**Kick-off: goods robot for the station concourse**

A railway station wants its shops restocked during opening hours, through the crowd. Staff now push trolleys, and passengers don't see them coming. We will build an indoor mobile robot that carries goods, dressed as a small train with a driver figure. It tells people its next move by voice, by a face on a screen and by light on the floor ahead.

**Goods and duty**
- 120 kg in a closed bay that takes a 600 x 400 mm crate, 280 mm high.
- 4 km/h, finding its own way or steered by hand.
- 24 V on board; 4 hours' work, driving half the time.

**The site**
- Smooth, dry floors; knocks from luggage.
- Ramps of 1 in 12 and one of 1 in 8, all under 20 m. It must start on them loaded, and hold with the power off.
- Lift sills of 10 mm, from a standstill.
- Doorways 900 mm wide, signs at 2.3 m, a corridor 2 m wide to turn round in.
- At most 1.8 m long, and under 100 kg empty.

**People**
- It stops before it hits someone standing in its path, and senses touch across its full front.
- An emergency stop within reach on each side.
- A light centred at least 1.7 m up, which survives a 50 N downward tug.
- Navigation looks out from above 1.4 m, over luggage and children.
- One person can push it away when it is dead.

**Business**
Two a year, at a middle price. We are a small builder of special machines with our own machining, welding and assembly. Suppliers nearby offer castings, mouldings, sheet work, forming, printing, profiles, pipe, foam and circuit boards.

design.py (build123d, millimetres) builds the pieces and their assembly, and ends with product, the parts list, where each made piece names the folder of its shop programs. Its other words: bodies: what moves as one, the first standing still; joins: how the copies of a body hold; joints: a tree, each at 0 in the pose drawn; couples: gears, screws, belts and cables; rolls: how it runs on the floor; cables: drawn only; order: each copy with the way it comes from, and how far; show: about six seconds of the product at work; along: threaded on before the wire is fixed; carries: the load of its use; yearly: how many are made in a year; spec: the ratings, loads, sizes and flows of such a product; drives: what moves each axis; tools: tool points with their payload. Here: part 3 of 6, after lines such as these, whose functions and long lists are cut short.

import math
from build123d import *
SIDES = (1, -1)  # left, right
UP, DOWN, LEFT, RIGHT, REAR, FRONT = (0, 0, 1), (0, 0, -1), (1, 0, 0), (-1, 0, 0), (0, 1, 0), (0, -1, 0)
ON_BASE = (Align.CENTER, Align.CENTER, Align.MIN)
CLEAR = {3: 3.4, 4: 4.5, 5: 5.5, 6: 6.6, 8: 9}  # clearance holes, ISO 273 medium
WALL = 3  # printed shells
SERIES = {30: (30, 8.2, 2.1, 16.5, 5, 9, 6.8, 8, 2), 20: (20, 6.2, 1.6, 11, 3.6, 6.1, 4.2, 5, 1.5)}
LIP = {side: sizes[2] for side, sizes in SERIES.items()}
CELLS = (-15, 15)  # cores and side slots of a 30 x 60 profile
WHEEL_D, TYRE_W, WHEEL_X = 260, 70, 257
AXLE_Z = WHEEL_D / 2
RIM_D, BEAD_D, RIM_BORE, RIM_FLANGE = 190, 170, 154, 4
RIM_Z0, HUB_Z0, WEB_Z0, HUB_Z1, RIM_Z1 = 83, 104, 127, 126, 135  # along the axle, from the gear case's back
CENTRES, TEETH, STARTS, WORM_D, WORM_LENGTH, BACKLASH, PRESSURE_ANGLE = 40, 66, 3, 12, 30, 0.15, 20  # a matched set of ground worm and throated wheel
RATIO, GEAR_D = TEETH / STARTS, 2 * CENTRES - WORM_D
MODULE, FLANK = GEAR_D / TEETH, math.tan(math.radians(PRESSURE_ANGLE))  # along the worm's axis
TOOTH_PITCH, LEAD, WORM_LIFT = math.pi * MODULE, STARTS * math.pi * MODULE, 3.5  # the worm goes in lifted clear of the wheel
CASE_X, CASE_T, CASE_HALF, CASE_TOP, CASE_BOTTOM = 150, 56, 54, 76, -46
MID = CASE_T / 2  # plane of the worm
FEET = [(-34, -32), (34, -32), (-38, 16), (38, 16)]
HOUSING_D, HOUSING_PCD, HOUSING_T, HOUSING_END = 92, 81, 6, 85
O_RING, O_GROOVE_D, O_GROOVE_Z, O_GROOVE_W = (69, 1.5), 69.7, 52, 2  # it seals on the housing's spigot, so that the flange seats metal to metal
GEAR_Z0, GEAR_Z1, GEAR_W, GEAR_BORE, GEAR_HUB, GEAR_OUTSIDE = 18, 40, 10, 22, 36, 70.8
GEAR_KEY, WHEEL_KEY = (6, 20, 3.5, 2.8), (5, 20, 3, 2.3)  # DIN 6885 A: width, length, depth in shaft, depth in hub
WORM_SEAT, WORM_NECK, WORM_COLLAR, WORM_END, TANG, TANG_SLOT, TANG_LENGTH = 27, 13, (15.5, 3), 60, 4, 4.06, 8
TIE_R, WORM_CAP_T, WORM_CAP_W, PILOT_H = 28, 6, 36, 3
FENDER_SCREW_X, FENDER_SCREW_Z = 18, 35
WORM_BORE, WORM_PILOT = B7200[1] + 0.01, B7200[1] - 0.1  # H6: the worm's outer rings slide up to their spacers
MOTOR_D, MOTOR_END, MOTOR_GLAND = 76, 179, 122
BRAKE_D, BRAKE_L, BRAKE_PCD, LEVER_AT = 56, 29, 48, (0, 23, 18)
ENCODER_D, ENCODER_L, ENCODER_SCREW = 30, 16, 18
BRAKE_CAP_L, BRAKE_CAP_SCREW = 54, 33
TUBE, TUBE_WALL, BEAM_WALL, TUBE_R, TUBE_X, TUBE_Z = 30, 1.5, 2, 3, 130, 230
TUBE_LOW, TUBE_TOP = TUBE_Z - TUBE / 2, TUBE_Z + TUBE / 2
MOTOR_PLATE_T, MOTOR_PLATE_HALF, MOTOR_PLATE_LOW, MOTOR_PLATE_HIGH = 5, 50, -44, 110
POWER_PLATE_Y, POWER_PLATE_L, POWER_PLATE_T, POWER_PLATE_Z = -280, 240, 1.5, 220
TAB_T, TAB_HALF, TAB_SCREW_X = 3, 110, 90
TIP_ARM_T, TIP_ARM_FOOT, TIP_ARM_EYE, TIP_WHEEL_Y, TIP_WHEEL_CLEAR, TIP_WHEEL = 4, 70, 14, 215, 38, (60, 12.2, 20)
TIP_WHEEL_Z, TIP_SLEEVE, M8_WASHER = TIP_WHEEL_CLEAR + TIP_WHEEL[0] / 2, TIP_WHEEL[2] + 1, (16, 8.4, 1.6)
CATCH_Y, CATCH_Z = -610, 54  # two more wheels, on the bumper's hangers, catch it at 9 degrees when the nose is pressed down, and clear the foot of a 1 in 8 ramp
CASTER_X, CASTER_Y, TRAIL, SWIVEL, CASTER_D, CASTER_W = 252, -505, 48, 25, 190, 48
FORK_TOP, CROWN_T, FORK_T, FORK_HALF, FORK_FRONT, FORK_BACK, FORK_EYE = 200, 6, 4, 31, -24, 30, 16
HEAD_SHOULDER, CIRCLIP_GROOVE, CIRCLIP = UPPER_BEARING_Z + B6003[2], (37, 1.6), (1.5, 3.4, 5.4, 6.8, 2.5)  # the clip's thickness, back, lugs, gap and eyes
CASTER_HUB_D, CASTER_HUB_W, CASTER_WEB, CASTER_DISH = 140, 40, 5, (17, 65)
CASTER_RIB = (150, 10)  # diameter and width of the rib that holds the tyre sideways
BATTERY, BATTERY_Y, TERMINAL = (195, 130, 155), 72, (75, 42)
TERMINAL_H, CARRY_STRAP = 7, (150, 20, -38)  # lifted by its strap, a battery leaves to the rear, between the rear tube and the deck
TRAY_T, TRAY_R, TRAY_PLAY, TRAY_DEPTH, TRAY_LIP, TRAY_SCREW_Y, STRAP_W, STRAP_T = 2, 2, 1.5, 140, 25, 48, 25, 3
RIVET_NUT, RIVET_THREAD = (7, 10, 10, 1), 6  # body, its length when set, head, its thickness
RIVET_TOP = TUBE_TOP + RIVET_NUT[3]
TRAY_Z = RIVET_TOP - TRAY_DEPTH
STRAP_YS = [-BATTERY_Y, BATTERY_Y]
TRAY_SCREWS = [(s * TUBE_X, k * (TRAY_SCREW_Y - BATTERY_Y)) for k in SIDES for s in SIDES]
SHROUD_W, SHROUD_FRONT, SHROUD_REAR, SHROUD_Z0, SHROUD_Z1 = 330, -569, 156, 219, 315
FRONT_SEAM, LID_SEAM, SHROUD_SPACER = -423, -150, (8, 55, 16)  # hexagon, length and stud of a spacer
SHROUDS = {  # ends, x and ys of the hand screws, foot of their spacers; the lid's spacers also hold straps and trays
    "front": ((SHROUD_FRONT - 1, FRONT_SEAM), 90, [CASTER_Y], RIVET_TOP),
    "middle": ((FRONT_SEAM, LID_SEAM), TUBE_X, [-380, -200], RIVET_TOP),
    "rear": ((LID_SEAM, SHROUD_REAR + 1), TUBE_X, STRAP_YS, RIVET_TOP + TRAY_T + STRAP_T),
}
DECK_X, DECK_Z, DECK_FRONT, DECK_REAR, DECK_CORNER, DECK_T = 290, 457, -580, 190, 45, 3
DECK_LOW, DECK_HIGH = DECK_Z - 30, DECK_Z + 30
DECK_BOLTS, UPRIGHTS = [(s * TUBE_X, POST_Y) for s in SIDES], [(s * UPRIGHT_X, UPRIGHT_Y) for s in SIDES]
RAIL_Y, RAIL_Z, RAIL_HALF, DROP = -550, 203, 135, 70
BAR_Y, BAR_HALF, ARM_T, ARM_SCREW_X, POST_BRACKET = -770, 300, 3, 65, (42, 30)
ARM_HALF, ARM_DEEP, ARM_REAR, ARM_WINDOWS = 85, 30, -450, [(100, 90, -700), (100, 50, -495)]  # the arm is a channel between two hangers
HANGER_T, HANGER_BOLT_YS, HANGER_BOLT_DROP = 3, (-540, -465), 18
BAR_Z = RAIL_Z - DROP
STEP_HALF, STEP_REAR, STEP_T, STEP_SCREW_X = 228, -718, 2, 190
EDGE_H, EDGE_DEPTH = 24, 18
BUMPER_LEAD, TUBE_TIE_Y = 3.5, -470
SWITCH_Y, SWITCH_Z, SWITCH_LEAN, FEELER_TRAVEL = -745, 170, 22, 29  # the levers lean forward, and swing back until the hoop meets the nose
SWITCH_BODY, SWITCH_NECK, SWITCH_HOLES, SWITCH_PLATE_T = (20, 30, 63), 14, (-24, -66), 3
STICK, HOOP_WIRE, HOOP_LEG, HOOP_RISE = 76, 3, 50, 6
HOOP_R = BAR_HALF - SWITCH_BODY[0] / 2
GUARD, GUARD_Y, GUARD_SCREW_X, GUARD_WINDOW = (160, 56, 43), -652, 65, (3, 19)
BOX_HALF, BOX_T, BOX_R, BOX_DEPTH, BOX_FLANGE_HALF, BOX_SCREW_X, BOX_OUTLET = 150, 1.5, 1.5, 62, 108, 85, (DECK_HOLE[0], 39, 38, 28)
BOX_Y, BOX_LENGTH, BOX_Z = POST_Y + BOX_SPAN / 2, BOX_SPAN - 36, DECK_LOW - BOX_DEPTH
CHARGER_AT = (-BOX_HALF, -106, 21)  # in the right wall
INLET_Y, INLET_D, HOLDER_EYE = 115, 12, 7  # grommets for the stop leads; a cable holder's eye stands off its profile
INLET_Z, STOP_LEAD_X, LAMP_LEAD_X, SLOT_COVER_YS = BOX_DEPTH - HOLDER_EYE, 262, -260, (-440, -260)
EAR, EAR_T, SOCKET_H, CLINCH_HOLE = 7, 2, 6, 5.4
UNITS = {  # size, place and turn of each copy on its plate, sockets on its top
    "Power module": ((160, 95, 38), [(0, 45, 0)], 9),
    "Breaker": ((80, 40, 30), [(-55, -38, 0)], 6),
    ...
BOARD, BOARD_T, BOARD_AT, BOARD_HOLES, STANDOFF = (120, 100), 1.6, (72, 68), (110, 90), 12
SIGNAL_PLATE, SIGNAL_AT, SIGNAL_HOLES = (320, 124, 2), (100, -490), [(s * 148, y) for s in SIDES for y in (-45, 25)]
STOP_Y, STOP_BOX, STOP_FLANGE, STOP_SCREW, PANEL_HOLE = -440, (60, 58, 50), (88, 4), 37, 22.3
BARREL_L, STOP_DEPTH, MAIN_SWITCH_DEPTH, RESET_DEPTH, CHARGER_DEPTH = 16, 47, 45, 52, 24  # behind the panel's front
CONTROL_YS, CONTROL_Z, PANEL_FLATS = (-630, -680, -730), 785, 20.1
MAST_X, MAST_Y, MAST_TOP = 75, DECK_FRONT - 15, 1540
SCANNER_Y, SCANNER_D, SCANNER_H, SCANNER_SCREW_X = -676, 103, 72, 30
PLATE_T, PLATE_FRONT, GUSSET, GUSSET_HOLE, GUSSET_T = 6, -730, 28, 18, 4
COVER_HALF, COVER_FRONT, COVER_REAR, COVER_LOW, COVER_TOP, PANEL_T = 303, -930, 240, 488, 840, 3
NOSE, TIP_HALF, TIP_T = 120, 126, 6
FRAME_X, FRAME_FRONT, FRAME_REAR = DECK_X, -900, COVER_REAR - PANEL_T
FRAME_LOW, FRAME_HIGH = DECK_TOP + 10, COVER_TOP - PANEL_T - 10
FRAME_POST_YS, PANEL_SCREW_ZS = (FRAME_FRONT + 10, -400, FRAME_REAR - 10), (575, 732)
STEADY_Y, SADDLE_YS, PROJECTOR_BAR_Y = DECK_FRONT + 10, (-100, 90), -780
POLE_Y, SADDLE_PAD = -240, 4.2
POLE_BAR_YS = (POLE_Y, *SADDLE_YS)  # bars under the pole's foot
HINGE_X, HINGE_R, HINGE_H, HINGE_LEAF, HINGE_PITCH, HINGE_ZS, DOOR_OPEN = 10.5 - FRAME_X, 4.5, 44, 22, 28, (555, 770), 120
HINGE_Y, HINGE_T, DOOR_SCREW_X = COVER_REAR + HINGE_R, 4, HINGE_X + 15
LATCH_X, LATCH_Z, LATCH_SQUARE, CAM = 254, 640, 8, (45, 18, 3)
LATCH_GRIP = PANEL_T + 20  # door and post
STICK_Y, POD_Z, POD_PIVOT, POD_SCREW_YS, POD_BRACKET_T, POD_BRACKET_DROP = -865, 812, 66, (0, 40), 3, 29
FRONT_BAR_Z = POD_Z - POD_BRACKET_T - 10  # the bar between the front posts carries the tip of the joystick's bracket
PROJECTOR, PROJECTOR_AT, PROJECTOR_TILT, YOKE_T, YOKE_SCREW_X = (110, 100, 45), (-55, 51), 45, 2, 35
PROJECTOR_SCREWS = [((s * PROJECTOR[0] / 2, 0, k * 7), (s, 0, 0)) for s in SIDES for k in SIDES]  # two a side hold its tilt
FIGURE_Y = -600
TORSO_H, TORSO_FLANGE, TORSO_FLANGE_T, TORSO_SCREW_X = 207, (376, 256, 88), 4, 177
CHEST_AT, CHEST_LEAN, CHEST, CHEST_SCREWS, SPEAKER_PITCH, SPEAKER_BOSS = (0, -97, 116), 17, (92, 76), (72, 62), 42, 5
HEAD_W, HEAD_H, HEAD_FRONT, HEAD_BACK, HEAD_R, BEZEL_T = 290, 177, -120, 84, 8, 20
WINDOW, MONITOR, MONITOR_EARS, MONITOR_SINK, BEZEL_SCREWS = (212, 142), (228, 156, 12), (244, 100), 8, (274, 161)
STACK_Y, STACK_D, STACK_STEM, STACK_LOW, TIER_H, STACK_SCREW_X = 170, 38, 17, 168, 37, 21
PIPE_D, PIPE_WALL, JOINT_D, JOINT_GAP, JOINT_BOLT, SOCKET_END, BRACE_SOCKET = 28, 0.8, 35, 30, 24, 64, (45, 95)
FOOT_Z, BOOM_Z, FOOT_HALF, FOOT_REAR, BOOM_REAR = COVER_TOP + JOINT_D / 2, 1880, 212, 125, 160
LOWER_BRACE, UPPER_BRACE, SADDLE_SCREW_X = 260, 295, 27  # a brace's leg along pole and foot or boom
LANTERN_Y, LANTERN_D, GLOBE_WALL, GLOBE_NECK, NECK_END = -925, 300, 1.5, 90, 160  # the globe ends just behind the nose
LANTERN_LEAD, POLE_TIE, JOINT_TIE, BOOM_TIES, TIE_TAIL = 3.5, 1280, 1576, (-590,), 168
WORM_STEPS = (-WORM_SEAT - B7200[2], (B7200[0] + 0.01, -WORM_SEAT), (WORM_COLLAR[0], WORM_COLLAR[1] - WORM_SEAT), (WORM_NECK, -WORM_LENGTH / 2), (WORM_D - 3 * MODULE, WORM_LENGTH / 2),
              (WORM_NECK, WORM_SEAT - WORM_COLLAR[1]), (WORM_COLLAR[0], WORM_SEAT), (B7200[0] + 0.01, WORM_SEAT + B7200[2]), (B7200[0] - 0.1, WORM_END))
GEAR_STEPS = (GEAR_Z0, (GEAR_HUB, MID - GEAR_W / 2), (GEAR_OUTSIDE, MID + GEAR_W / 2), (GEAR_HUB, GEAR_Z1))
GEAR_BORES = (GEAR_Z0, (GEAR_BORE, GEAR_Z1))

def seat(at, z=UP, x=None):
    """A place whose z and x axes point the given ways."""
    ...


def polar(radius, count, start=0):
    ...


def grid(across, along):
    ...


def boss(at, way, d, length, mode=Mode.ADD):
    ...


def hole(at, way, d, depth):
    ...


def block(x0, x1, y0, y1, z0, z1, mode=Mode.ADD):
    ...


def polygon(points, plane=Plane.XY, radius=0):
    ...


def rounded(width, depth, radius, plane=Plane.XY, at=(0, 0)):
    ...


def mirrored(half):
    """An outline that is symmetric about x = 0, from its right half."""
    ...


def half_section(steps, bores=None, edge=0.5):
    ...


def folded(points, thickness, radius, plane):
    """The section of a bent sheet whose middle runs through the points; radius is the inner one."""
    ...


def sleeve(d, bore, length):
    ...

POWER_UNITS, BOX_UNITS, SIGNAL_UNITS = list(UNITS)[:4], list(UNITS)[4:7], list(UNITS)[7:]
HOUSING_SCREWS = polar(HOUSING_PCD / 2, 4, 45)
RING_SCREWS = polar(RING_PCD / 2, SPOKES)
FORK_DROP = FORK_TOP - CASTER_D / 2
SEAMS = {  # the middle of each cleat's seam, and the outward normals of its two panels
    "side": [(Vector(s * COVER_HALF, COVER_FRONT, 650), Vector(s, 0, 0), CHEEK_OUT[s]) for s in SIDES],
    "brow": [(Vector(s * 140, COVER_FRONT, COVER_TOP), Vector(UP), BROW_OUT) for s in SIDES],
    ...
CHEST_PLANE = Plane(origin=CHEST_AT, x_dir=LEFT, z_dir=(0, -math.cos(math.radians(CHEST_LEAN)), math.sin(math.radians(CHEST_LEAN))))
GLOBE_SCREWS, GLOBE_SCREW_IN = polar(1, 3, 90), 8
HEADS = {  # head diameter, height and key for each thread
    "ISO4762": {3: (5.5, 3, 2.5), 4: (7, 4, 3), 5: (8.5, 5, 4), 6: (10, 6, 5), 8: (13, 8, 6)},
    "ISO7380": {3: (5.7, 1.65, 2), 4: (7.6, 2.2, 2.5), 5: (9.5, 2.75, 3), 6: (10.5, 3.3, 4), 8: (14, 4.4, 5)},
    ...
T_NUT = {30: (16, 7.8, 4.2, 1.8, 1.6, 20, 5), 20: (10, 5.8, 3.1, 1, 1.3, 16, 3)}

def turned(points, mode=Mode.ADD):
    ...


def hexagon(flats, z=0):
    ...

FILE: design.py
def make_screw(kind, d, length):
    across, high, key = HEADS[kind][d]
    r, tip = across / 2, [(0.3, -length), (d / 2, 0.8 * d - length)] if kind == "TAPPING" else [(d / 2 - 0.45, -length), (d / 2, 0.45 - length)]
    head = {"ISO7380": [(r, 0.15 * high), (0.9 * r, 0.4 * high), (0.4 * r, high)], "TAPPING": [(r, 0.55 * high), (0.65 * r, high)],
            "flange": [(r, 1), (key / 2, 1.8), (key / 2, high)]}.get(kind, [(r, 0.9 * high), (r - 0.1 * high, high)])
    with BuildPart() as screw:
        turned([(0, -length), *tip, (d / 2, 0), (r, 0), *head, (0, high)])
        if kind == "flange":
            extrude(hexagon(key + 0.02, 1), high - 1)
        elif key:
            extrude(hexagon(key, high), -0.55 * high, mode=Mode.SUBTRACT)
    return screw.part


def make_sunk_screw(d, length):
    across, high, key = HEADS["ISO10642"][d]
    with BuildPart() as screw:
        turned([(0, -length), (d / 2 - 0.4, -length), (d / 2, 0.4 - length), (d / 2, -high), (across / 2, 0), (0, 0)])
        extrude(hexagon(key), -0.7 * high, mode=Mode.SUBTRACT)
    return screw.part


def make_sprung_nut(series, d):
    """The slot runs along x; the ball presses on its floor."""
    width, neck_w, thick, bevel, neck, length, ball = T_NUT[series]
    section = mirrored([(width / 2 - bevel, -thick), (width / 2, bevel - thick), (width / 2, 0), (neck_w / 2, 0), (neck_w / 2, neck)])
    with BuildPart() as nut:
        extrude(polygon(section, Plane.YZ.offset(-length / 3)), length, dir=LEFT)
        with Locations((0.44 * length, 0, LIP[series] - SERIES[series][5] + ball / 2 - 0.02)):
            Sphere(ball / 2)
        boss((0.44 * length, 0, -thick + 1), DOWN, 0.7 * ball, 1.5)
        hole((0, 0, neck), DOWN, d, neck + thick)
    return nut.part


def make_nut(d, flats, high, overall=0):
    with BuildPart() as nut:
        extrude(hexagon(flats), high)
        turned([(0, 0), (flats / 2, 0), (0.6 * flats, 0.1 * flats), (0.6 * flats, high - 0.1 * flats), (flats / 2, high), (0, high)], Mode.INTERSECT)
        if overall:
            turned([(0, high), (0.47 * flats, high), (0.4 * flats, overall), (0, overall)])
        Hole(d / 2)
    return nut.part


def make_ring(size, inner):
    bore, outside, width = size
    split = bore + 0.32 * (outside - bore)
    with BuildPart() as ring:
        add(sleeve(split, bore, width) if inner else sleeve(outside, split + 0.6, width))
        chamfer([e for e in ring.edges().filter_by(GeomType.CIRCLE) if abs(2 * e.radius - (bore if inner else outside)) < 0.01], 0.3)
        if not inner:  # the seals lie below the faces
            for z, way in ((0, UP), (width, DOWN)):
                hole((0, 0, z), way, outside - (split - bore), 0.3)
    return ring.part


def make_o_ring():
    with BuildPart() as ring:
        Torus(sum(O_RING) / 2, O_RING[1] / 2)
    return ring.part


def make_circlip():
    """It thins toward its lugs, which lie at -y."""
    (thick, back, lug, gap, eye), r = CIRCLIP, CIRCLIP_GROOVE[0] / 2
    with BuildPart() as clip:
        with BuildSketch():
            Circle(r)
            with Locations((0, -0.2 * back)):
                Circle(r - 0.8 * back, mode=Mode.SUBTRACT)
            eyes = [(s * (gap / 2 + eye), -math.sqrt((r - lug + eye) ** 2 - (gap / 2 + eye) ** 2)) for s in SIDES]
            with Locations(*eyes):
                Circle(eye + 0.2)
                Circle(eye / 2, mode=Mode.SUBTRACT)
            Rectangle(gap, 2 * r, align=(Align.CENTER, Align.MAX), mode=Mode.SUBTRACT)
        extrude(amount=thick)
    return clip.part


def make_key(width, length):
    with BuildPart() as key:
        with BuildSketch():
            SlotOverall(length, width)
        extrude(amount=width)
    return key.part


def make_shroud_spacer():
    flats, length, stud = SHROUD_SPACER
    with BuildPart() as spacer:
        extrude(hexagon(flats), length)
        boss((0, 0, 0), DOWN, 5, stud)
        hole((0, 0, length), DOWN, 5, 13)
    return spacer.part


def make_rivet_nut():
    body, length, head, thick = RIVET_NUT
    with BuildPart() as nut:
        turned([(2.8, thick), (head / 2, thick), (head / 2, 0), (body / 2, 0), (body / 2, -length), (2.5, -length), (2.5, RIVET_THREAD - length), (2.8, RIVET_THREAD - length)])
    return nut.part


def make_clinch_nut():
    with BuildPart() as nut:
        turned([(2, 2), (3.95, 2), (3.95, 0), (CLINCH_HOLE / 2, 0), (CLINCH_HOLE / 2, -0.9), (2, -0.9)])
    return nut.part


def make_insert():
    with BuildPart() as insert:
        turned([(1.5, 0), (2, 0), (2, -6), (1.5, -6)])
    return insert.part


def make_shaft_seal():
    with BuildPart() as seal:
        turned([(10.6, 0), (17.5, 0), (17.5, 7), (15.5, 7), (15.5, 2), (12.5, 2), (12.5, 6), (10.6, 6), (9.95, 4.6), (10.6, 2.5)])
    return seal.part


def make_gland():
    with BuildPart() as gland:
        turned([(0, -8), (6, -8), (6, 0), (6, 5.5), (8.4, 5.5), (8.4, 16), (6, 22), (0, 22)])
        extrude(hexagon(15), 3.5)
        Hole(3)
    return gland.part


def make_gusset(leg=GUSSET, screw=GUSSET_HOLE):
    """Die-cast bracket; its corner lies on the origin, its legs along +x and -z."""
    with BuildPart() as gusset:
        extrude(polygon([(0, 0), (leg, 0), (leg, -GUSSET_T), (GUSSET_T, -leg), (0, -leg)], Plane.XZ), 10, both=True)
        block(GUSSET_T, leg, -7.5, 7.5, -leg, -GUSSET_T, Mode.SUBTRACT)
        hole((screw, 0, 0), DOWN, CLEAR[6], GUSSET_T)
        hole((0, 0, -screw), LEFT, CLEAR[6], GUSSET_T)
    return gusset.part


def make_slot_cover():
    """Its legs snap behind the lips of a slot that runs along x below z = 0."""
    half, lip, wall, barb = SERIES[30][1] / 2 - 0.05, LIP[30] + 0.05, 0.7, 0.4
    with BuildPart() as strip:
        section = mirrored([(half, 0), (half, -lip), (half + barb, -lip), (half, -lip - 2.5), (half - wall, -lip - 2.5), (half - wall, -wall)])
        extrude(polygon(section, Plane.YZ), (SLOT_COVER_YS[1] - SLOT_COVER_YS[0]) / 2, both=True)
    return strip.part


def make_end_cap():
    with BuildPart() as cap:
        extrude(rounded(30, 60, 2), 3)
        for c in CELLS:
            boss((0, c, 0), DOWN, SERIES[30][6] + 0.04, 10)
    return cap.part


def make_plug(bore, d, high):
    """A soft dust cap that is pushed into a bore."""
    with BuildPart() as cap:
        Cylinder(d / 2, high, align=ON_BASE)
        fillet(cap.edges().group_by(Axis.Z)[-1], 0.6 * high)
        boss((0, 0, 0), DOWN, bore + 0.3, 5)
        hole((0, 0, -5), UP, bore - 6, high + 3)
    return cap.part


# ---------------------------------------------------------------- bought units

def make_tyre():
    r, half, bead = WHEEL_D / 2, TYRE_W / 2, (RIM_Z1 - RIM_FLANGE - RIM_Z0) / 2 + 0.2
    side = [(BEAD_D / 2 - 2, bead), (RIM_D / 2 + 0.5, bead)]
    with BuildPart() as tyre:
        with BuildSketch(Plane.XZ):
            with BuildLine():
                Polyline(*side[::-1], *[(x, -z) for x, z in side])
                for s in SIDES:
                    Spline((side[1][0], s * bead), (r - 22, s * half), (r - 9, s * (half - 4)), (r, s * 12), tangents=((0.4, s), (0, -s)))
                Line((r, -12), (r, 12))
            make_face()
            with Locations((r, 0), (r, 9), (r, -9), (r - 1, 18), (r - 1, -18)):  # tread grooves
                Rectangle(6, 3, mode=Mode.SUBTRACT)
        revolve(axis=Axis.Z)
    return tyre.part


def make_caster_tyre():
    with BuildPart() as tyre:
        Cylinder(CASTER_D / 2, CASTER_W)
        fillet(tyre.edges().filter_by(GeomType.CIRCLE), 17)
        Hole(CASTER_HUB_D / 2 - 1.5)  # stretched on, with a groove that drops over the hub's rib
        Cylinder(CASTER_RIB[0] / 2 - 1.5, CASTER_RIB[1], mode=Mode.SUBTRACT)
    return tyre.part


def make_tip_wheel():
    with BuildPart() as wheel:
        add(sleeve(*TIP_WHEEL))
        fillet(wheel.edges().filter_by(GeomType.CIRCLE).sort_by(SortBy.RADIUS)[-2:], 5)
    return wheel.part


def make_worm():
    """Three starts, right hand, with a cross slot for the motor's tang."""
    root, tip = WORM_D / 2 - 1.25 * MODULE, WORM_D / 2 + MODULE + 0.3
    half = lambda r: TOOTH_PITCH / 4 + (r - WORM_D / 2) * FLANK
    groove = polygon([(root, -half(root)), (tip, -half(tip)), (tip, half(tip)), (root, half(root))], Plane.XZ)
    with BuildPart() as turn:
        sweep(groove, Helix(LEAD, LEAD, WORM_D / 2), is_frenet=True)
    with BuildPart() as threaded:
        Cylinder(WORM_D / 2 + MODULE, WORM_LENGTH)
        for k in range(-8, 5):  # a thread stands at -y in the middle plane
            with Locations((0, 0, (k + 0.25) * TOOTH_PITCH)):
                add(turn.part, mode=Mode.SUBTRACT)
    with BuildPart() as worm:
        revolve(half_section(WORM_STEPS), Axis.Z)
        add(threaded.part)
        block(-7, 7, -TANG_SLOT / 2, TANG_SLOT / 2, WORM_END - TANG_LENGTH, WORM_END, Mode.SUBTRACT)
    return worm.part


def tooth_gap(z):
    """The room that the worm's thread sweeps in the wheel, z off its middle plane, about +x."""
    root, tip = CENTRES - math.sqrt((WORM_D / 2 + 1.25 * MODULE) ** 2 - z * z), GEAR_OUTSIDE / 2 + 0.3

    def swept(radius, side):
        angles = []
        for along in (k / 5 for k in range(-60, 61)):
            depth = CENTRES - math.sqrt(radius ** 2 - along ** 2)
            if math.hypot(depth, z) < WORM_D / 2 + 1.3 * MODULE:
                flank = side * (TOOTH_PITCH / 4 + BACKLASH / 2 + (WORM_D / 2 - math.hypot(depth, z)) * FLANK) + LEAD * math.atan2(z, depth) / math.tau
                angles.append(side * (math.asin(along / radius) - 2 * (along - flank) / GEAR_D))
        return radius * math.cos(max(angles)), side * radius * math.sin(max(angles))

    with BuildSketch(Plane.XY.offset(MID + z)) as gap:
        with BuildLine():
            upper, lower = (Spline(*[swept(root + (tip - root) * k / 4, s) for k in range(5)]) for s in SIDES)
            Line(upper @ 0, lower @ 0)
            Line(upper @ 1, lower @ 1)
        make_face()
    return gap.sketch


def make_worm_wheel():
    """Its throat wraps the worm, so that the flanks touch along a line."""
    with BuildPart() as gap:
        loft([tooth_gap(k * (GEAR_W + 0.4) / 4) for k in range(-2, 3)])
    with BuildPart() as wheel:
        revolve(half_section(GEAR_STEPS, GEAR_BORES), Axis.Z)
        with Locations((0, 0, MID)):
            Torus(CENTRES, WORM_D / 2 - MODULE, mode=Mode.SUBTRACT)
        with PolarLocations(0, TEETH, 90):  # a gap faces the worm
            add(gap.part, mode=Mode.SUBTRACT)
        block(0, GEAR_BORE / 2 + GEAR_KEY[3], -GEAR_KEY[0] / 2, GEAR_KEY[0] / 2, GEAR_Z0, GEAR_Z1, Mode.SUBTRACT)
    return wheel.part


BRAKE_SCREWS = polar(BRAKE_PCD / 2, 3)
TIE_SEAT = MOTOR_END - 17


def make_motor():
    front, back, r = CASE_HALF, MOTOR_END, MOTOR_D / 2
    with BuildPart() as motor:
        turned([(10, front - PILOT_H), (WORM_PILOT / 2, front - PILOT_H), (WORM_PILOT / 2, front), (r - 2, front), (r, front + 2), (r, front + 12),
                (r - 1, front + 12), (r - 1, back - 26), (r, back - 26), (r, back), (4.05, back), (4.05, back - 14), (22, back - 14), (22, front + 20),
                (5.05, front + 20), (5.05, front + 9), (10, front + 9)])
        boss((0, 2 - r, MOTOR_GLAND), FRONT, 14, 10)
        for s in SIDES:
            hole((0, s * TIE_R, front), UP, CLEAR[5], back)
            hole((0, s * TIE_R, TIE_SEAT), UP, 9.2, back)
            hole((s * BRAKE_CAP_SCREW, 0, back), DOWN, 4, 9)
        for x, y in BRAKE_SCREWS:
            hole((x, y, back), DOWN, 3, 9)
    return motor.part


def make_armature():
    front, back = CASE_HALF, MOTOR_END
    with BuildPart() as armature:
        turned([(0, WORM_END + 0.5), (5, WORM_END + 0.5), (5, front + 20.2), (8, front + 20.2), (8, front + 24), (21.5, front + 28), (21.5, back - 40), (12, back - 36),
                (12, back - 14.2), (4, back - 14.2), (4, back + BRAKE_L + 12), (0, back + BRAKE_L + 12)])
        block(-4.55, 4.55, -TANG / 2, TANG / 2, WORM_END - TANG_LENGTH + 0.5, WORM_END + 1)
        with BuildSketch(Plane.YZ.offset(2.8)):
            with Locations((0, back + 5)):
                SlotOverall(8, 2, rotation=90)
        extrude(amount=2, mode=Mode.SUBTRACT)
    return armature.part


def make_brake():
    with BuildPart() as brake:
        turned([(7.5, 5), (BRAKE_D / 2 - 0.5, 5), (BRAKE_D / 2 - 0.5, 8), (BRAKE_D / 2, 8), (BRAKE_D / 2, BRAKE_L), (7.5, BRAKE_L)])
        for x, y in BRAKE_SCREWS:
            boss((x, y, 0), UP, 5.5, 6)
            hole((x, y, 0), UP, 3.2, BRAKE_L)
        for s in SIDES:
            hole((0, s * ENCODER_SCREW, BRAKE_L), DOWN, 3, 6)
        hole((-6, *LEVER_AT[1:]), LEFT, 6.1, 12)  # pivot of the release lever
        block(-2.6, 2.6, LEVER_AT[1] - 3.2, BRAKE_D, LEVER_AT[2] - 2.6, LEVER_AT[2] + 3.3, Mode.SUBTRACT)
    return brake.part


def make_brake_disc():
    with BuildPart() as disc:
        turned([(4, 0.05), (20, 0.05), (20, 4.95), (7, 4.95), (7, 10), (4, 10)])
        block(0, 5, -1, 1, 0, 10, Mode.SUBTRACT)
    return disc.part


def make_freewheel_lever():
    with BuildPart() as lever:
        boss((-5.9, 0, 0), LEFT, 6, 11.8)
        boss((0, 0, 0), REAR, 5, 56)
        with Locations((0, 58, 0)):
            Sphere(7)
    return lever.part


def make_encoder():
    with BuildPart() as encoder:
        Cylinder(ENCODER_D / 2 - 0.5, ENCODER_L, align=ON_BASE)
        with BuildSketch():
            SlotCenterToCenter(2 * ENCODER_SCREW, 7, rotation=90)
        extrude(amount=EAR_T)
        hole((0, 0, 0), UP, 25, ENCODER_L - 2)
        for s in SIDES:
            hole((0, s * ENCODER_SCREW, 0), UP, CLEAR[3], EAR_T)
    return encoder.part


def make_code_wheel():
    with BuildPart() as wheel:
        turned([(3.99, 3), (6.5, 3), (6.5, 7), (12, 7), (12, 8), (6.5, 8), (6.5, 11), (3.99, 11)])
    return wheel.part


def make_battery():
    with BuildPart() as battery:
        Box(*BATTERY, align=ON_BASE)
        fillet(battery.edges(), 3)
        for s in SIDES:  # flat terminals under their boots
            boss((s * TERMINAL[0], TERMINAL[1], BATTERY[2]), UP, 24, TERMINAL_H)
        fillet(battery.edges().group_by(Axis.Z)[-1], 2)
        length, width, y = CARRY_STRAP
        bow = [(length / 2, BATTERY[2] - 2), (length / 2 - 20, BATTERY[2] + TERMINAL_H - 1)]
        extrude(folded(mirrored(bow), 2, 10, Plane.XZ.offset(-y)), width / 2, both=True)
    return battery.part


def make_pad(size):
    """Its sticky face lies on z = 0."""
    with BuildPart() as pad:
        Box(*size, align=(Align.CENTER, Align.CENTER, Align.MAX))
    return pad.part


def socket_spots(name):
    """One row of sockets, or two where one would be too long."""
    (length, _, _), _, count = UNITS[name]
    rows = math.ceil(count * 12.5 / length)
    across = count // rows
    return [((k - (across - 1) / 2) * length / across, 20 * (row - (rows - 1) / 2)) for row in range(rows) for k in range(across)]


def make_unit(name):
    """A cased unit with two ears and keyed sockets."""
    length, width, height = UNITS[name][0]
    with BuildPart() as unit:
        extrude(rounded(length, width, 4), height)
        extrude(rounded(length + 4 * EAR - 2, 18, 4), EAR_T)
        for s in SIDES:
            hole((s * (length / 2 + EAR), 0, 0), UP, CLEAR[4], EAR_T)
        for y in range(14 + round(socket_spots(name)[-1][1]), width // 2 - 4, 7):  # cooling ribs
            for s in SIDES:
                block(5 - length / 2, length / 2 - 5, s * y, s * (y + 4), height - 5, height, Mode.SUBTRACT)
        for x, y in socket_spots(name):
            block(x - 6, x + 6, y - 7, y + 7, height, height + SOCKET_H)
    return unit.part


def make_safety_edge():
    """Rubber switch profile along z, with its foot in the bar's slot at -x."""
    with BuildPart() as edge:
        with BuildSketch():
            with Locations((EDGE_DEPTH / 2, 0)):
                RectangleRounded(EDGE_DEPTH, EDGE_H, 5)
                SlotOverall(14, 7, rotation=90, mode=Mode.SUBTRACT)
            add(polygon([(1, -4.2), (1, 4.2), (-LIP[30], 4.2), (-LIP[30], 7), (-5, 7), (-5, -7), (-LIP[30], -7), (-LIP[30], -4.2)]))
        extrude(amount=BAR_HALF, both=True)
    return edge.part


def make_feeler_switch():
    """Its lever turns about x, through the origin."""
    width, depth, high = SWITCH_BODY
    with BuildPart() as switch:
        extrude(rounded(width, depth, 3, Plane.XY.offset(-SWITCH_NECK)), -high)
        extrude(rounded(18, 20, 3, Plane.XY.offset(-SWITCH_NECK)), SWITCH_NECK + 7)
        block(-4.1, 4.1, -depth, depth, -7, 7, Mode.SUBTRACT)
        hole((-7, 0, 0), LEFT, 6.05, 14)
        for z in SWITCH_HOLES:
            hole((-width / 2, 0, z), LEFT, CLEAR[4], width)
    return switch.part


STICK_TOP = Rot(SWITCH_LEAN, 0, 0) * Pos(0, 0, STICK) * Rot(-SWITCH_LEAN - HOOP_RISE, 0, 0)


def make_feeler_stick():
    with BuildPart() as stick:
        boss((-6.9, 0, 0), LEFT, 6, 13.8)
        boss((-4, 0, 0), LEFT, 12, 8)
        boss((0, 0, 0), STICK_TOP.position, 5, STICK)
        with Locations(STICK_TOP * seat((0, 5, 0), FRONT)):  # ferrule for the hoop
            Cylinder(3.5, HOOP_LEG + 4, align=ON_BASE)
        with Locations(STICK_TOP * seat((0, 0, 0), FRONT)):
            Cylinder(HOOP_WIRE / 2, HOOP_LEG, align=ON_BASE, mode=Mode.SUBTRACT)
    return stick.part


def make_barrel(rim, bore, floor, flats=False):
    """The threaded body of a 22 mm panel unit; the panel's front is z = 0."""
    with BuildPart() as body:
        turned([(0, -BARREL_L), (11, -BARREL_L), (11, 0), (14.75, 0), (14.75, rim - 1), (13.5, rim), (bore / 2, rim), (bore / 2, floor), (0, floor)])
        if flats:
            for s in SIDES:
                block(s * (PANEL_FLATS / 2 - 0.1), s * 12, -12, 12, -BARREL_L, 0, Mode.SUBTRACT)
    return body.part


def make_contacts(width, length, depth):
    """Contact blocks that clip on behind a barrel."""
    with BuildPart() as blocks:
        extrude(rounded(width, length, 2, Plane.XY.offset(-BARREL_L)), BARREL_L - depth)
        extrude(rounded(28, 28, 4, Plane.XY.offset(-BARREL_L)), -3)
        with Locations((0, 0, -BARREL_L)):
            add(sleeve(26, 21.96, 3))
    return blocks.part


def make_stop_head():
    with BuildPart() as head:
        boss((0, 0, 20), UP, 40, 19)
        fillet(head.edges().group_by(Axis.Z)[-1], 9)
        boss((0, 0, 4), UP, 18, 17)
    return head.part


def make_main_key():
    with BuildPart() as key:
        boss((0, 0, 1), UP, 19, 8)
        block(-1, 1, -4, 4, 9, 20)
        extrude(rounded(22, 24, 8, Plane.YZ, (0, 30)), 1, both=True)
    return key.part


def make_reset_cap():
    with BuildPart() as cap:
        boss((0, 0, 6), UP, 22.5, 5)
    return cap.part


def make_charging_socket():
    with BuildPart() as socket:
        turned([(0, -CHARGER_DEPTH), (10, -CHARGER_DEPTH), (10, -13), (11, -13), (11, 0), (14, 0), (14, 3), (10.5, 3), (10.5, 11), (0, 11)])
        for x, y in polar(4.5, 3, 90):
            hole((x, y, 11), DOWN, 2.6, 10)
    return socket.part

def hinge_leaf(s):
    """The pin lies on the z axis; s = -1 is the leaf on the post, which has the outer knuckles and the pin, and is thicker by the door."""
    under, top, middle = -HINGE_R - PANEL_T * (s < 0), HINGE_T - HINGE_R, HINGE_H / 6
    screw, reach = (DOOR_SCREW_X - HINGE_X, HINGE_LEAF) if s > 0 else (-FRAME_X - HINGE_X, HINGE_LEAF - 2)
    with BuildPart() as leaf:
        block(s, s * reach, under, top, -HINGE_H / 2, HINGE_H / 2)
        hole((0, 0, -HINGE_H / 2), UP, 2 * HINGE_R + 0.4, HINGE_H)
        for z0, z1 in [(-middle, middle)] if s > 0 else [(-HINGE_H / 2, -middle - 0.1), (middle + 0.1, HINGE_H / 2)]:
            boss((0, 0, z0), UP, 2 * HINGE_R - 0.2, z1 - z0)
            block(s, s * (HINGE_R + 1), 0.5 - HINGE_R, top, z0, z1)
        boss((0, 0, -HINGE_H / 2), UP, 4 + 0.04 * s, HINGE_H, Mode.SUBTRACT if s > 0 else Mode.ADD)
        for k in SIDES:
            hole((screw, top, k * HINGE_PITCH / 2), FRONT, CLEAR[4], top - under)
    return leaf.part


def make_door_latch():
    """The housing; the door's outer face is z = 0."""
    with BuildPart() as housing:
        boss((0, 0, 0), DOWN, 22, LATCH_GRIP - 0.1)
        Box(PANEL_FLATS - 0.2, 22, 2 * LATCH_GRIP, mode=Mode.INTERSECT)
        boss((0, 0, 0), UP, 28, 4)
        Hole(6.05)
    return housing.part


def make_door_handle():
    with BuildPart() as handle:
        extrude(rounded(18, 70, 8, Plane.XY.offset(20)), 14)
        fillet(handle.edges().group_by(Axis.Z)[-1], 4)
        boss((0, 0, 4.05), UP, 17, 17)
        boss((0, 0, 5), DOWN, 12, LATCH_GRIP + 5)
        extrude(rounded(LATCH_SQUARE, LATCH_SQUARE, 1, Plane.XY.offset(-LATCH_GRIP)), 0.2 - CAM[2])
        hole((0, 0, -LATCH_GRIP - CAM[2]), UP, 5, 12)
    return handle.part


def make_latch_cam():
    length, width, thick = CAM
    with BuildPart() as cam:
        extrude(rounded(length + width / 2, width, 6, at=(length / 2 - width / 4, 0)), -thick)
        extrude(rounded(LATCH_SQUARE + 0.1, LATCH_SQUARE + 0.1, 0.5), -thick, mode=Mode.SUBTRACT)
    return cam.part


def make_indicator():
    with BuildPart() as lamp:
        boss((0, 0, 3), UP, 27, 9)
        fillet(lamp.edges().group_by(Axis.Z)[-1], 8)
        boss((0, 0, 0), UP, 29, 3)
        boss((0, 0, 0), DOWN, 22, 42)
    return lamp.part


def make_scanner():
    r = SCANNER_D / 2
    with BuildPart() as scanner:
        turned([(0, 0), (r, 0), (r, 19), (r - 1.5, 19), (r - 1.5, 57), (r, 57), (r, SCANNER_H - 3), (r - 3, SCANNER_H), (0, SCANNER_H)])
        for s in SIDES:
            hole((s * SCANNER_SCREW_X, 0, 0), UP, 5, 9)
    return scanner.part


def make_safety_scanner():
    """It hangs from z = 0; its window runs round the front, at -y."""
    (length, depth, high), (low, top) = GUARD, GUARD_WINDOW
    with BuildPart() as scanner:
        extrude(rounded(length, depth, 4), -high)
        chamfer(scanner.edges().group_by(Axis.Z)[-1], 1.5)
        block(-length, length, -depth, 0, low - high, top - high, Mode.SUBTRACT)
        extrude(rounded(length - 2, depth - 2, 3), -high)
        for s in SIDES:
            hole((s * GUARD_SCREW_X, 0, 0), DOWN, 5, 9)
    return scanner.part


POD_SIDE = [(-38, 0), (-38, 46), (-22, 58), (42, 60), (112, 92), (130, 74), (104, 24), (62, 0)]
KEYPAD_PLANE = Plane(origin=(0, 77, 76), x_dir=LEFT, z_dir=(0, -32, 70))


def make_joystick_pod():
    with BuildPart() as pod:
        extrude(polygon(POD_SIDE, Plane.YZ, 10), 36, both=True)
        fillet(pod.edges().group_by(Axis.X)[0] + pod.edges().group_by(Axis.X)[-1], 9)
        turned([(0, 50), (27, 50), (27, 62), (22, 66), (23, 72), (15, POD_PIVOT + 10), (0, POD_PIVOT + 10)])  # gaiter
        with Locations((0, 0, POD_PIVOT + 6)):
            Sphere(12.05, mode=Mode.SUBTRACT)
        for y in POD_SCREW_YS:
            hole((0, y, 0), UP, 5, 10)
    return pod.part


def make_joystick():
    with BuildPart() as stick:
        Sphere(12)
        turned([(0, 8), (6, 8), (6, 13), (19, 15), (19, 19), (8, 29), (8, 54), (6, 56), (0, 56)])
    return stick.part


def make_keypad():
    with BuildPart() as pad:
        extrude(rounded(50, 62, 8), 1.5)
        with Locations((0, 18, 1.5), *[(x, y - 6, 1.5) for x, y in grid(26, 22)]):
            Cylinder(6, 1, align=ON_BASE)
    return pad.part


def make_projector():
    """It looks along -y."""
    with BuildPart() as projector:
        Box(*PROJECTOR)
        fillet(projector.edges().filter_by(Axis.Y), 6)
        boss((0, -PROJECTOR[1] / 2, 0), FRONT, 32, 10)
        hole((0, -PROJECTOR[1] / 2 - 10, 0), REAR, 24, 3)
        for at, way in PROJECTOR_SCREWS:
            hole(at, -Vector(way), 5, 9)
    return projector.part


def make_monitor():
    """Its front lies on z = 0."""
    with BuildPart() as monitor:
        extrude(rounded(*MONITOR[:2], 3), -MONITOR[2])
        for x, y in grid(*MONITOR_EARS):
            block(x - 9 * x / abs(x), x + 5 * x / abs(x), y - 6, y + 6, 6 - MONITOR[2], 6 - MONITOR[2] - EAR_T)
            hole((x, y, 0), DOWN, CLEAR[3], MONITOR[2])
        extrude(rounded(WINDOW[0] - 6, WINDOW[1] - 10, 1), -2, mode=Mode.SUBTRACT)
    return monitor.part


def make_screen():
    with BuildPart() as screen:
        extrude(rounded(WINDOW[0] - 6, WINDOW[1] - 10, 1), -2)
    return screen.part


def make_speaker():
    with BuildPart() as speaker:
        extrude(rounded(52, 52, 5), 0.8)
        turned([(0, -32), (20, -32), (20, -18), (22, -18), (23.4, 0), (0, 0)])
        turned([(0, 0.8), (21, 0.8), (8, -12), (0, -10)], Mode.SUBTRACT)
        with GridLocations(SPEAKER_PITCH, SPEAKER_PITCH, 2, 2):
            Hole(CLEAR[3] / 2)
    return speaker.part


def make_stack_stem():
    with BuildPart() as stem:
        with BuildSketch():
            SlotCenterToCenter(2 * STACK_SCREW_X, 20)
        extrude(amount=WALL)
        r, stalk = STACK_D / 2, STACK_STEM / 2
        turned([(0, 0), (14, 0), (14, 34), (stalk, 40), (stalk, STACK_LOW - 42), (14, STACK_LOW - 38), (14, STACK_LOW - 22), (r, STACK_LOW - 18), (r, STACK_LOW), (0, STACK_LOW)])
        hole((0, 0, 0), UP, 10, STACK_LOW - 20)
        hole((0, 0, STACK_LOW), DOWN, STACK_D - 8, 5)
        for s in SIDES:
            hole((s * STACK_SCREW_X, 0, 0), UP, CLEAR[4], WALL)
    return stem.part


def make_tier(high=TIER_H):
    with BuildPart() as tier:
        Cylinder(STACK_D / 2, high, align=ON_BASE)
        chamfer(tier.edges().filter_by(GeomType.CIRCLE), 0.8)
        boss((0, 0, 0), DOWN, STACK_D - 8, 5)
        if high == TIER_H:
            hole((0, 0, high), DOWN, STACK_D - 8, 5)
    return tier.part


def pipe_joint(run, branches, bore):
    """A sleeve along x with sockets (way, floor, end) for 28 mm pipe."""
    with BuildPart() as joint:
        boss((run[0], 0, 0), LEFT, JOINT_D, run[1] - run[0])
        for way, floor, end in branches:
            boss(Vector(way).normalized() * 6, way, JOINT_D - 1, end - 6)
        hole((run[0] - 20, 0, 0), LEFT, bore, run[1] - run[0] + 40)
        for way, floor, end in branches:
            hole(Vector(way).normalized() * floor, way, bore, end)
    return joint.part


CLAMP_BOLTS = [seat(Vector(way) * JOINT_BOLT + Vector(head) * (JOINT_D - 1) / 2, head, LEFT) for way, head in ((UP, FRONT), (REAR, UP))]


def clamp_joint(half, ways):
    """Each branch is slit through to the run, and a bolt between the two pipes draws it shut."""
    with BuildPart() as joint:
        add(pipe_joint((-half, half), [(way, JOINT_GAP, SOCKET_END) for way in ways], PIPE_D))
        for way, bolt in zip(ways, CLAMP_BOLTS):
            inward = -Plane(bolt).z_dir
            boss(bolt.position, inward, 11, JOINT_D - 1)
            hole(bolt.position, inward, 6, JOINT_D)
            hole(bolt.position, inward, CLEAR[6], JOINT_D / 2)
            with Locations(seat((0, 0, 0), way, LEFT)):
                Box(72, 1.5, SOCKET_END, align=ON_BASE, mode=Mode.SUBTRACT)
    return joint.part


def make_foot_joint():
    return clamp_joint(48, (UP, REAR))


def make_tee_joint():
    return clamp_joint(21, (UP,))


def make_cable_tie(d, lead=None, tail=None):
    """Round a pipe or joint and the lantern's lead, which lies at +x, against it or that far from its axis."""
    lead = lead or (d + LANTERN_LEAD) / 2
    with BuildPart() as tie:
        for grow, mode in ((1, Mode.ADD), (0, Mode.SUBTRACT)):
            with BuildSketch():
                with BuildLine():
                    back = CenterArc((0, 0), d / 2 + grow, 40, 280)
                    nose = CenterArc((lead, 0), LANTERN_LEAD / 2 + grow, -40, 80)
                    Line(back @ 0, nose @ 1)
                    Line(back @ 1, nose @ 0)
                make_face()
            extrude(amount=1.8, both=True, mode=mode)
        if tail:
            block(lead + LANTERN_LEAD / 2 + 0.5, lead + 7, -3, 3, -3, 3)
            block(lead + 7, tail, -0.5, 0.5, -1.8, 1.8)
        else:
            block(-d / 2 - 5, -d / 2 - 0.5, -3, 3, -3, 3)
    return tie.part


def make_grommet(d, sheet):
    """For a hole in a sheet that lies on z = 0."""
    r, lip, bore = d / 2, d / 2 + min(d / 10, 2.5), d / 2 - 3
    with BuildPart() as grommet:
        turned([(bore, -2), (lip, -2), (lip, 0), (r, 0), (r, sheet), (lip, sheet), (lip, sheet + 2), (bore, sheet + 2)])
    return grommet.part


def make_edge_strip():
    """A channel round the control box's outlet; the sheet lies on z = 0."""
    width, height = BOX_OUTLET[2:]
    with BuildPart() as strip:
        for grow, z, thick, mode in ((3, -1, 1, Mode.ADD), (0, 0, BOX_T, Mode.ADD), (3, BOX_T, 1, Mode.ADD), (-3, -1, BOX_T + 2, Mode.SUBTRACT)):
            extrude(rounded(width + grow, height + grow, 7 + grow / 2, Plane.XY.offset(z)), thick, mode=mode)
    return strip.part


def make_cable_holder(series):
    """It turns a quarter in the slot, which runs along x below z = 0."""
    neck, lip = SERIES[series][1] + 0.1, LIP[series]
    with BuildPart() as holder:
        extrude(rounded(16, 10, 2), HOLDER_EYE + 5)
        extrude(rounded(11, 6, 2, Plane.XZ, (0, HOLDER_EYE)), 5, both=True, mode=Mode.SUBTRACT)
        with BuildSketch() as cam:
            Rectangle(neck, neck)
            fillet([v for v in cam.vertices() if v.X * v.Y > 0], 0.45 * neck)
        extrude(amount=-lip)
        extrude(rounded(neck - 0.2, neck + 4, neck / 2 - 0.2, Plane.XY.offset(-lip)), -1.5)
    return holder.part


def make_tube_tie():
    """Round a chassis tube and the leads under it, which lie at -y."""
    with BuildPart() as tie:
        for grow, mode in ((1, Mode.ADD), (0, Mode.SUBTRACT)):
            extrude(rounded(TUBE + 2 * grow, TUBE + BUMPER_LEAD + 2 * grow, TUBE_R + grow, at=(0, -BUMPER_LEAD / 2)), 1.8, both=True, mode=mode)
        block(-3, 3, TUBE / 2 + 0.5, TUBE / 2 + 5, -3, 3)
    return tie.part


def make_saddle_pad():
    with BuildPart() as pad:
        Box(20, 18, SADDLE_PAD, align=ON_BASE)
    return pad.part


def make_brace_joint():
    return pipe_joint((-16, 62), [((1, 0, 1), *BRACE_SOCKET)], PIPE_D + 0.1)


def make_pipe_cap():
    with BuildPart() as cap:
        boss((0, 0, -20), UP, JOINT_D, 26)
        fillet(cap.edges().group_by(Axis.Z)[-1], 5)
        hole((0, 0, 0), DOWN, PIPE_D + 0.1, 20)
    return cap.part


def make_saddle():
    with BuildPart() as saddle:
        with BuildSketch(Plane.XZ):
            for half, mode in ((PIPE_D / 2 + 2, Mode.ADD), (PIPE_D / 2, Mode.SUBTRACT)):
                with Locations((0, JOINT_D / 2)):
                    Circle(half, mode=mode)
                Rectangle(2 * half, JOINT_D / 2, align=(Align.CENTER, Align.MIN), mode=mode)
                if mode == Mode.ADD:
                    Rectangle(2 * SADDLE_SCREW_X + 16, 2, align=(Align.CENTER, Align.MIN))
        extrude(amount=9, both=True)
        for s in SIDES:
            hole((s * SADDLE_SCREW_X, 0, 0), UP, CLEAR[4], 2)
    return saddle.part


def make_globe():
    """Its neck points to -z."""
    with BuildPart() as globe:
        with BuildSketch(Plane.XZ):
            for wall, mode in ((0, Mode.ADD), (GLOBE_WALL, Mode.SUBTRACT)):
                Circle(LANTERN_D / 2 - wall, mode=mode)
                Rectangle(GLOBE_NECK - 2 * wall, NECK_END, align=(Align.CENTER, Align.MAX), mode=mode)
            split(bisect_by=Plane.YZ)
        revolve(axis=Axis.Z)
        for x, y in GLOBE_SCREWS:
            hole((0, 0, GLOBE_SCREW_IN - NECK_END), (x, y, 0), CLEAR[3], GLOBE_NECK)
    return globe.part


# ---------------------------------------------------------------- where each copy stands

GEARBOX = [seat((s * CASE_X, 0, AXLE_Z), (s, 0, 0), (0, s, 0)) for s in SIDES]
WORM = [seat((s * (CASE_X + MID), 0, AXLE_Z + CENTRES), FRONT, LEFT) for s in SIDES]
BRAKE = [w * Pos(0, 0, MOTOR_END) for w in WORM]
FORK = [Location((s * CASTER_X, CASTER_Y, FORK_TOP), (0, 0, SWIVEL)) for s in SIDES]
CASTER = [f * seat((0, TRAIL, -FORK_DROP), LEFT, REAR) for f in FORK]
SWITCH = [Location((s * HOOP_R, SWITCH_Y, SWITCH_Z), (SWITCH_LEAN, 0, 0)) for s in SIDES]
FEELER = Pos(0, SWITCH_Y, SWITCH_Z)
STOP = [seat((s * (DECK_X + 15), STOP_Y, DECK_Z), (s, 0, 0), REAR) for s in SIDES]
POWER_PLATE, BOX, SIGNAL = Pos(0, POWER_PLATE_Y, POWER_PLATE_Z), Pos(0, BOX_Y, BOX_Z), Pos(*SIGNAL_AT, DECK_HIGH + STANDOFF)
UNIT_PLACES = {name: [base * Pos(0, 0, thickness) * Location((x, y), turn) for x, y, turn in UNITS[name][1]]
               for names, base, thickness in ((POWER_UNITS, POWER_PLATE, POWER_PLATE_T), (BOX_UNITS, BOX, BOX_T), (SIGNAL_UNITS, SIGNAL, SIGNAL_PLATE[2])) for name in names}
CONTROLS = MAIN_SWITCH, RESET, BACK_OFF = [seat((-COVER_HALF, y, CONTROL_Z), RIGHT, FRONT) for y in CONTROL_YS]
CHARGER = BOX * seat(CHARGER_AT, RIGHT, FRONT)
BOARD_PLACE = BOX * Pos(*BOARD_AT, STANDOFF)
TRAYS = [Location((0, y, TRAY_Z), turn) for y, turn in zip(STRAP_YS, (0, 180))]
BATTERIES = [tray * Pos(0, 0, TRAY_T) for tray in TRAYS]
YOKE = Pos(0, PROJECTOR_BAR_Y, FRAME_LOW + 10)
PROJECTOR_PLACE = YOKE * Location((0, *PROJECTOR_AT), (PROJECTOR_TILT, 0, 0))
POD = Pos(0, STICK_Y, POD_Z)
TORSO = Pos(0, FIGURE_Y, COVER_TOP)
CHEST_PLACE = TORSO * Location(CHEST_PLANE)
SPEAKER = CHEST_PLACE * Pos(0, 0, -WALL - SPEAKER_BOSS - 0.8)
HEAD = TORSO * Pos(0, 0, TORSO_H)
FACE = HEAD * seat((0, HEAD_FRONT, HEAD_H / 2), FRONT, LEFT)
SCANNER = Pos(0, SCANNER_Y, MAST_TOP + PLATE_T)
GUSSETS = [seat(at, UP, way) for s in SIDES for at, way in (((s * MAST_X, MAST_Y - 15, MAST_TOP), FRONT), ((s * (MAST_X - 15), MAST_Y, MAST_TOP), (-s, 0, 0)))]
HOLDER = seat((0, LANTERN_Y + NECK_END, BOOM_Z), FRONT, LEFT)
BRACE_JOINTS = [seat((0, POLE_Y + LOWER_BRACE, FOOT_Z), UP, FRONT), seat((0, POLE_Y, FOOT_Z + LOWER_BRACE), REAR, DOWN),
                seat((0, POLE_Y + UPPER_BRACE, BOOM_Z), DOWN, FRONT), seat((0, POLE_Y, BOOM_Z - UPPER_BRACE), REAR, UP)]
FOOT, TEE = Pos(0, POLE_Y, FOOT_Z), seat((0, POLE_Y, BOOM_Z), DOWN, REAR)
BRACE_START = seat(Vector(1, 0, 1).normalized() * BRACE_SOCKET[0], (1, 0, 1))
FRAME_BARS = [(y, FRAME_HIGH) for y in (STEADY_Y, *POLE_BAR_YS)] + [(PROJECTOR_BAR_Y, FRAME_LOW), (FRAME_POST_YS[0], FRONT_BAR_Z)]
SHROUD_POSTS = [((s * x, y), foot) for _, x, ys, foot in SHROUDS.values() for y in ys for s in SIDES]
STACK = ("Stack stem", "Green tier", "Amber tier", "Red tier", "Stack top")
FRAME_POSTS = [(s * FRAME_X, y) for s in SIDES for y in FRAME_POST_YS]
TIP_AXLE = [seat((s * (TUBE_X + TIP_ARM_T / 2), TIP_WHEEL_Y, TIP_WHEEL_Z), (s, 0, 0)) for s in SIDES]
CATCH_AXLE = [seat((s * (ARM_HALF + HANGER_T), CATCH_Y, CATCH_Z), (s, 0, 0)) for s in SIDES]
POST_BRACKETS = [seat((s * 30, RAIL_Y, RAIL_Z - 15), UP, (s, 0, 0)) for s in SIDES]
HINGES, LATCH = [Pos(HINGE_X, HINGE_Y, z) for z in HINGE_ZS], seat((LATCH_X, COVER_REAR, LATCH_Z), REAR, LEFT)


def each(frames, *places):
    return [frame * place for frame in frames for place in places]


def heads(points, z, way=UP, slot=LEFT):
    """Upright screws at these points; the slot that takes their nuts runs along x of the place."""
    return [seat((x, y, z), way, slot) for x, y in points]


def cleat_places(seam):
    """Where the inner faces of the two panels meet; the tip plate is the thicker one."""
    inward = lambda a, b, t: (a * (t - PANEL_T * a.dot(b)) + b * (PANEL_T - t * a.dot(b))) / (1 - a.dot(b) ** 2)
    return [seat(at - inward(a, b, TIP_T if a == Vector(FRONT) else PANEL_T), a.cross(b), a + b) for at, a, b in SEAMS[seam]]


def ears(names):
    return [place * Pos(s * (UNITS[n][0][0] / 2 + EAR), 0, EAR_T) for n in names for place in UNIT_PLACES[n] for s in SIDES]


# Screws in the gearboxes, rims, bumper, deck and mast take medium thread locker; the nuts of wheels and swivels lock themselves
SCREWS = {  # kind, thread, length, places
    "Housing screw": ("ISO4762", 5, 16, each(GEARBOX, *heads(HOUSING_SCREWS, CASE_T + HOUSING_T))),
    "Worm cap screw": ("ISO4762", 5, 16, each(WORM, *heads([(0, s * TIE_R) for s in SIDES], -CASE_HALF - WORM_CAP_T, DOWN))),
    "Tie bolt": ("ISO4762", 5, 120, each(WORM, *heads([(0, s * TIE_R) for s in SIDES], TIE_SEAT))),
    "Brake screw": ("ISO4762", 3, 35, each(BRAKE, *heads(BRAKE_SCREWS, BRAKE_L))),
    "Encoder screw": ("ISO4762", 3, 6, each(BRAKE, *heads([(0, s * ENCODER_SCREW) for s in SIDES], BRAKE_L + EAR_T))),
    "Brake cap screw": ("ISO4762", 4, 60, each(BRAKE, *heads([(s * BRAKE_CAP_SCREW, 0) for s in SIDES], BRAKE_CAP_L))),
    "Gearbox bolt": ("ISO4762", 6, 16, each(GEARBOX, *heads(FEET, -MOTOR_PLATE_T, DOWN))),
    "Fender screw": ("ISO4762", 4, 12, each(GEARBOX, *[seat((s * FENDER_SCREW_X, CASE_TOP + 4, FENDER_SCREW_Z), REAR) for s in SIDES])),
    "Rim screw": ("ISO7380", 4, 12, each(GEARBOX, *heads(RING_SCREWS, RIM_Z0 - RIM_FLANGE, DOWN))),
    "Caster bolt": ("ISO4762", 8, 80, each(CASTER, Pos(0, 0, FORK_HALF + FORK_T))),
    "Power unit screw": ("ISO4762", 4, 10, ears(POWER_UNITS)),
    "Hand screw": ("thumb", 5, 20, heads([at for at, _ in SHROUD_POSTS], SHROUD_Z1 + 0.5)),
    "Tray screw": ("ISO7380", 5, 16, heads(TRAY_SCREWS, RIVET_TOP + TRAY_T)),
    "Tip bolt": ("ISO4762", 8, 40, each(TIP_AXLE + CATCH_AXLE, Pos(0, 0, TIP_SLEEVE + M8_WASHER[2]))),
    "Upright bolt": ("ISO7380", 8, 20, heads(UPRIGHTS, TUBE_TOP - TUBE_WALL, DOWN)),
    "Upright screw": ("ISO7380", 8, 20, heads(UPRIGHTS, DECK_LOW + LIP[30])),
    "Hanger bolt": ("ISO7380", 8, 20, [seat((s * (ARM_HALF + HANGER_T), y, BAR_Z - 15 - HANGER_BOLT_DROP), (s, 0, 0)) for s in SIDES for y in HANGER_BOLT_YS]),
    "Post bracket screw": ("ISO7380", 6, 10, each(POST_BRACKETS, seat((GUSSET_T, 0, -POST_BRACKET[1]), LEFT, UP), seat((POST_BRACKET[1], 0, -GUSSET_T), DOWN, LEFT))),
    "Bumper rail screw": ("ISO7380", 6, 10, heads([(s * TAB_SCREW_X, RAIL_Y) for s in SIDES], RAIL_Z + 15 + TAB_T)),
    "Bumper post screw": ("ISO7380", 8, 20, heads([(c, RAIL_Y) for c in CELLS], RAIL_Z - 15 + LIP[30])),
    "Bumper arm screw": ("ISO7380", 8, 20, heads([(c, RAIL_Y) for c in CELLS], BAR_Z - 15 - ARM_T, DOWN)),
    "Bumper bar screw": ("ISO7380", 6, 10, heads([(s * ARM_SCREW_X, BAR_Y) for s in SIDES], BAR_Z - 15 - ARM_T, DOWN)),
    "Safety scanner screw": ("ISO7380", 5, 10, heads([(s * GUARD_SCREW_X, GUARD_Y) for s in SIDES], BAR_Z - 15)),
    "Bumper plate screw": ("ISO7380", 6, 10, heads([(s * STEP_SCREW_X, BAR_Y) for s in SIDES], BAR_Z + 15 + STEP_T)),
    "Switch plate screw": ("ISO7380", 8, 20, [seat((s * (BAR_HALF + SWITCH_PLATE_T), BAR_Y, BAR_Z), (s, 0, 0)) for s in SIDES]),
    "Switch screw": ("ISO4762", 4, 30, [w * seat((s * (SWITCH_BODY[0] / 2 + SWITCH_PLATE_T), 0, z), (s, 0, 0)) for w, s in zip(SWITCH, SIDES) for z in SWITCH_HOLES]),
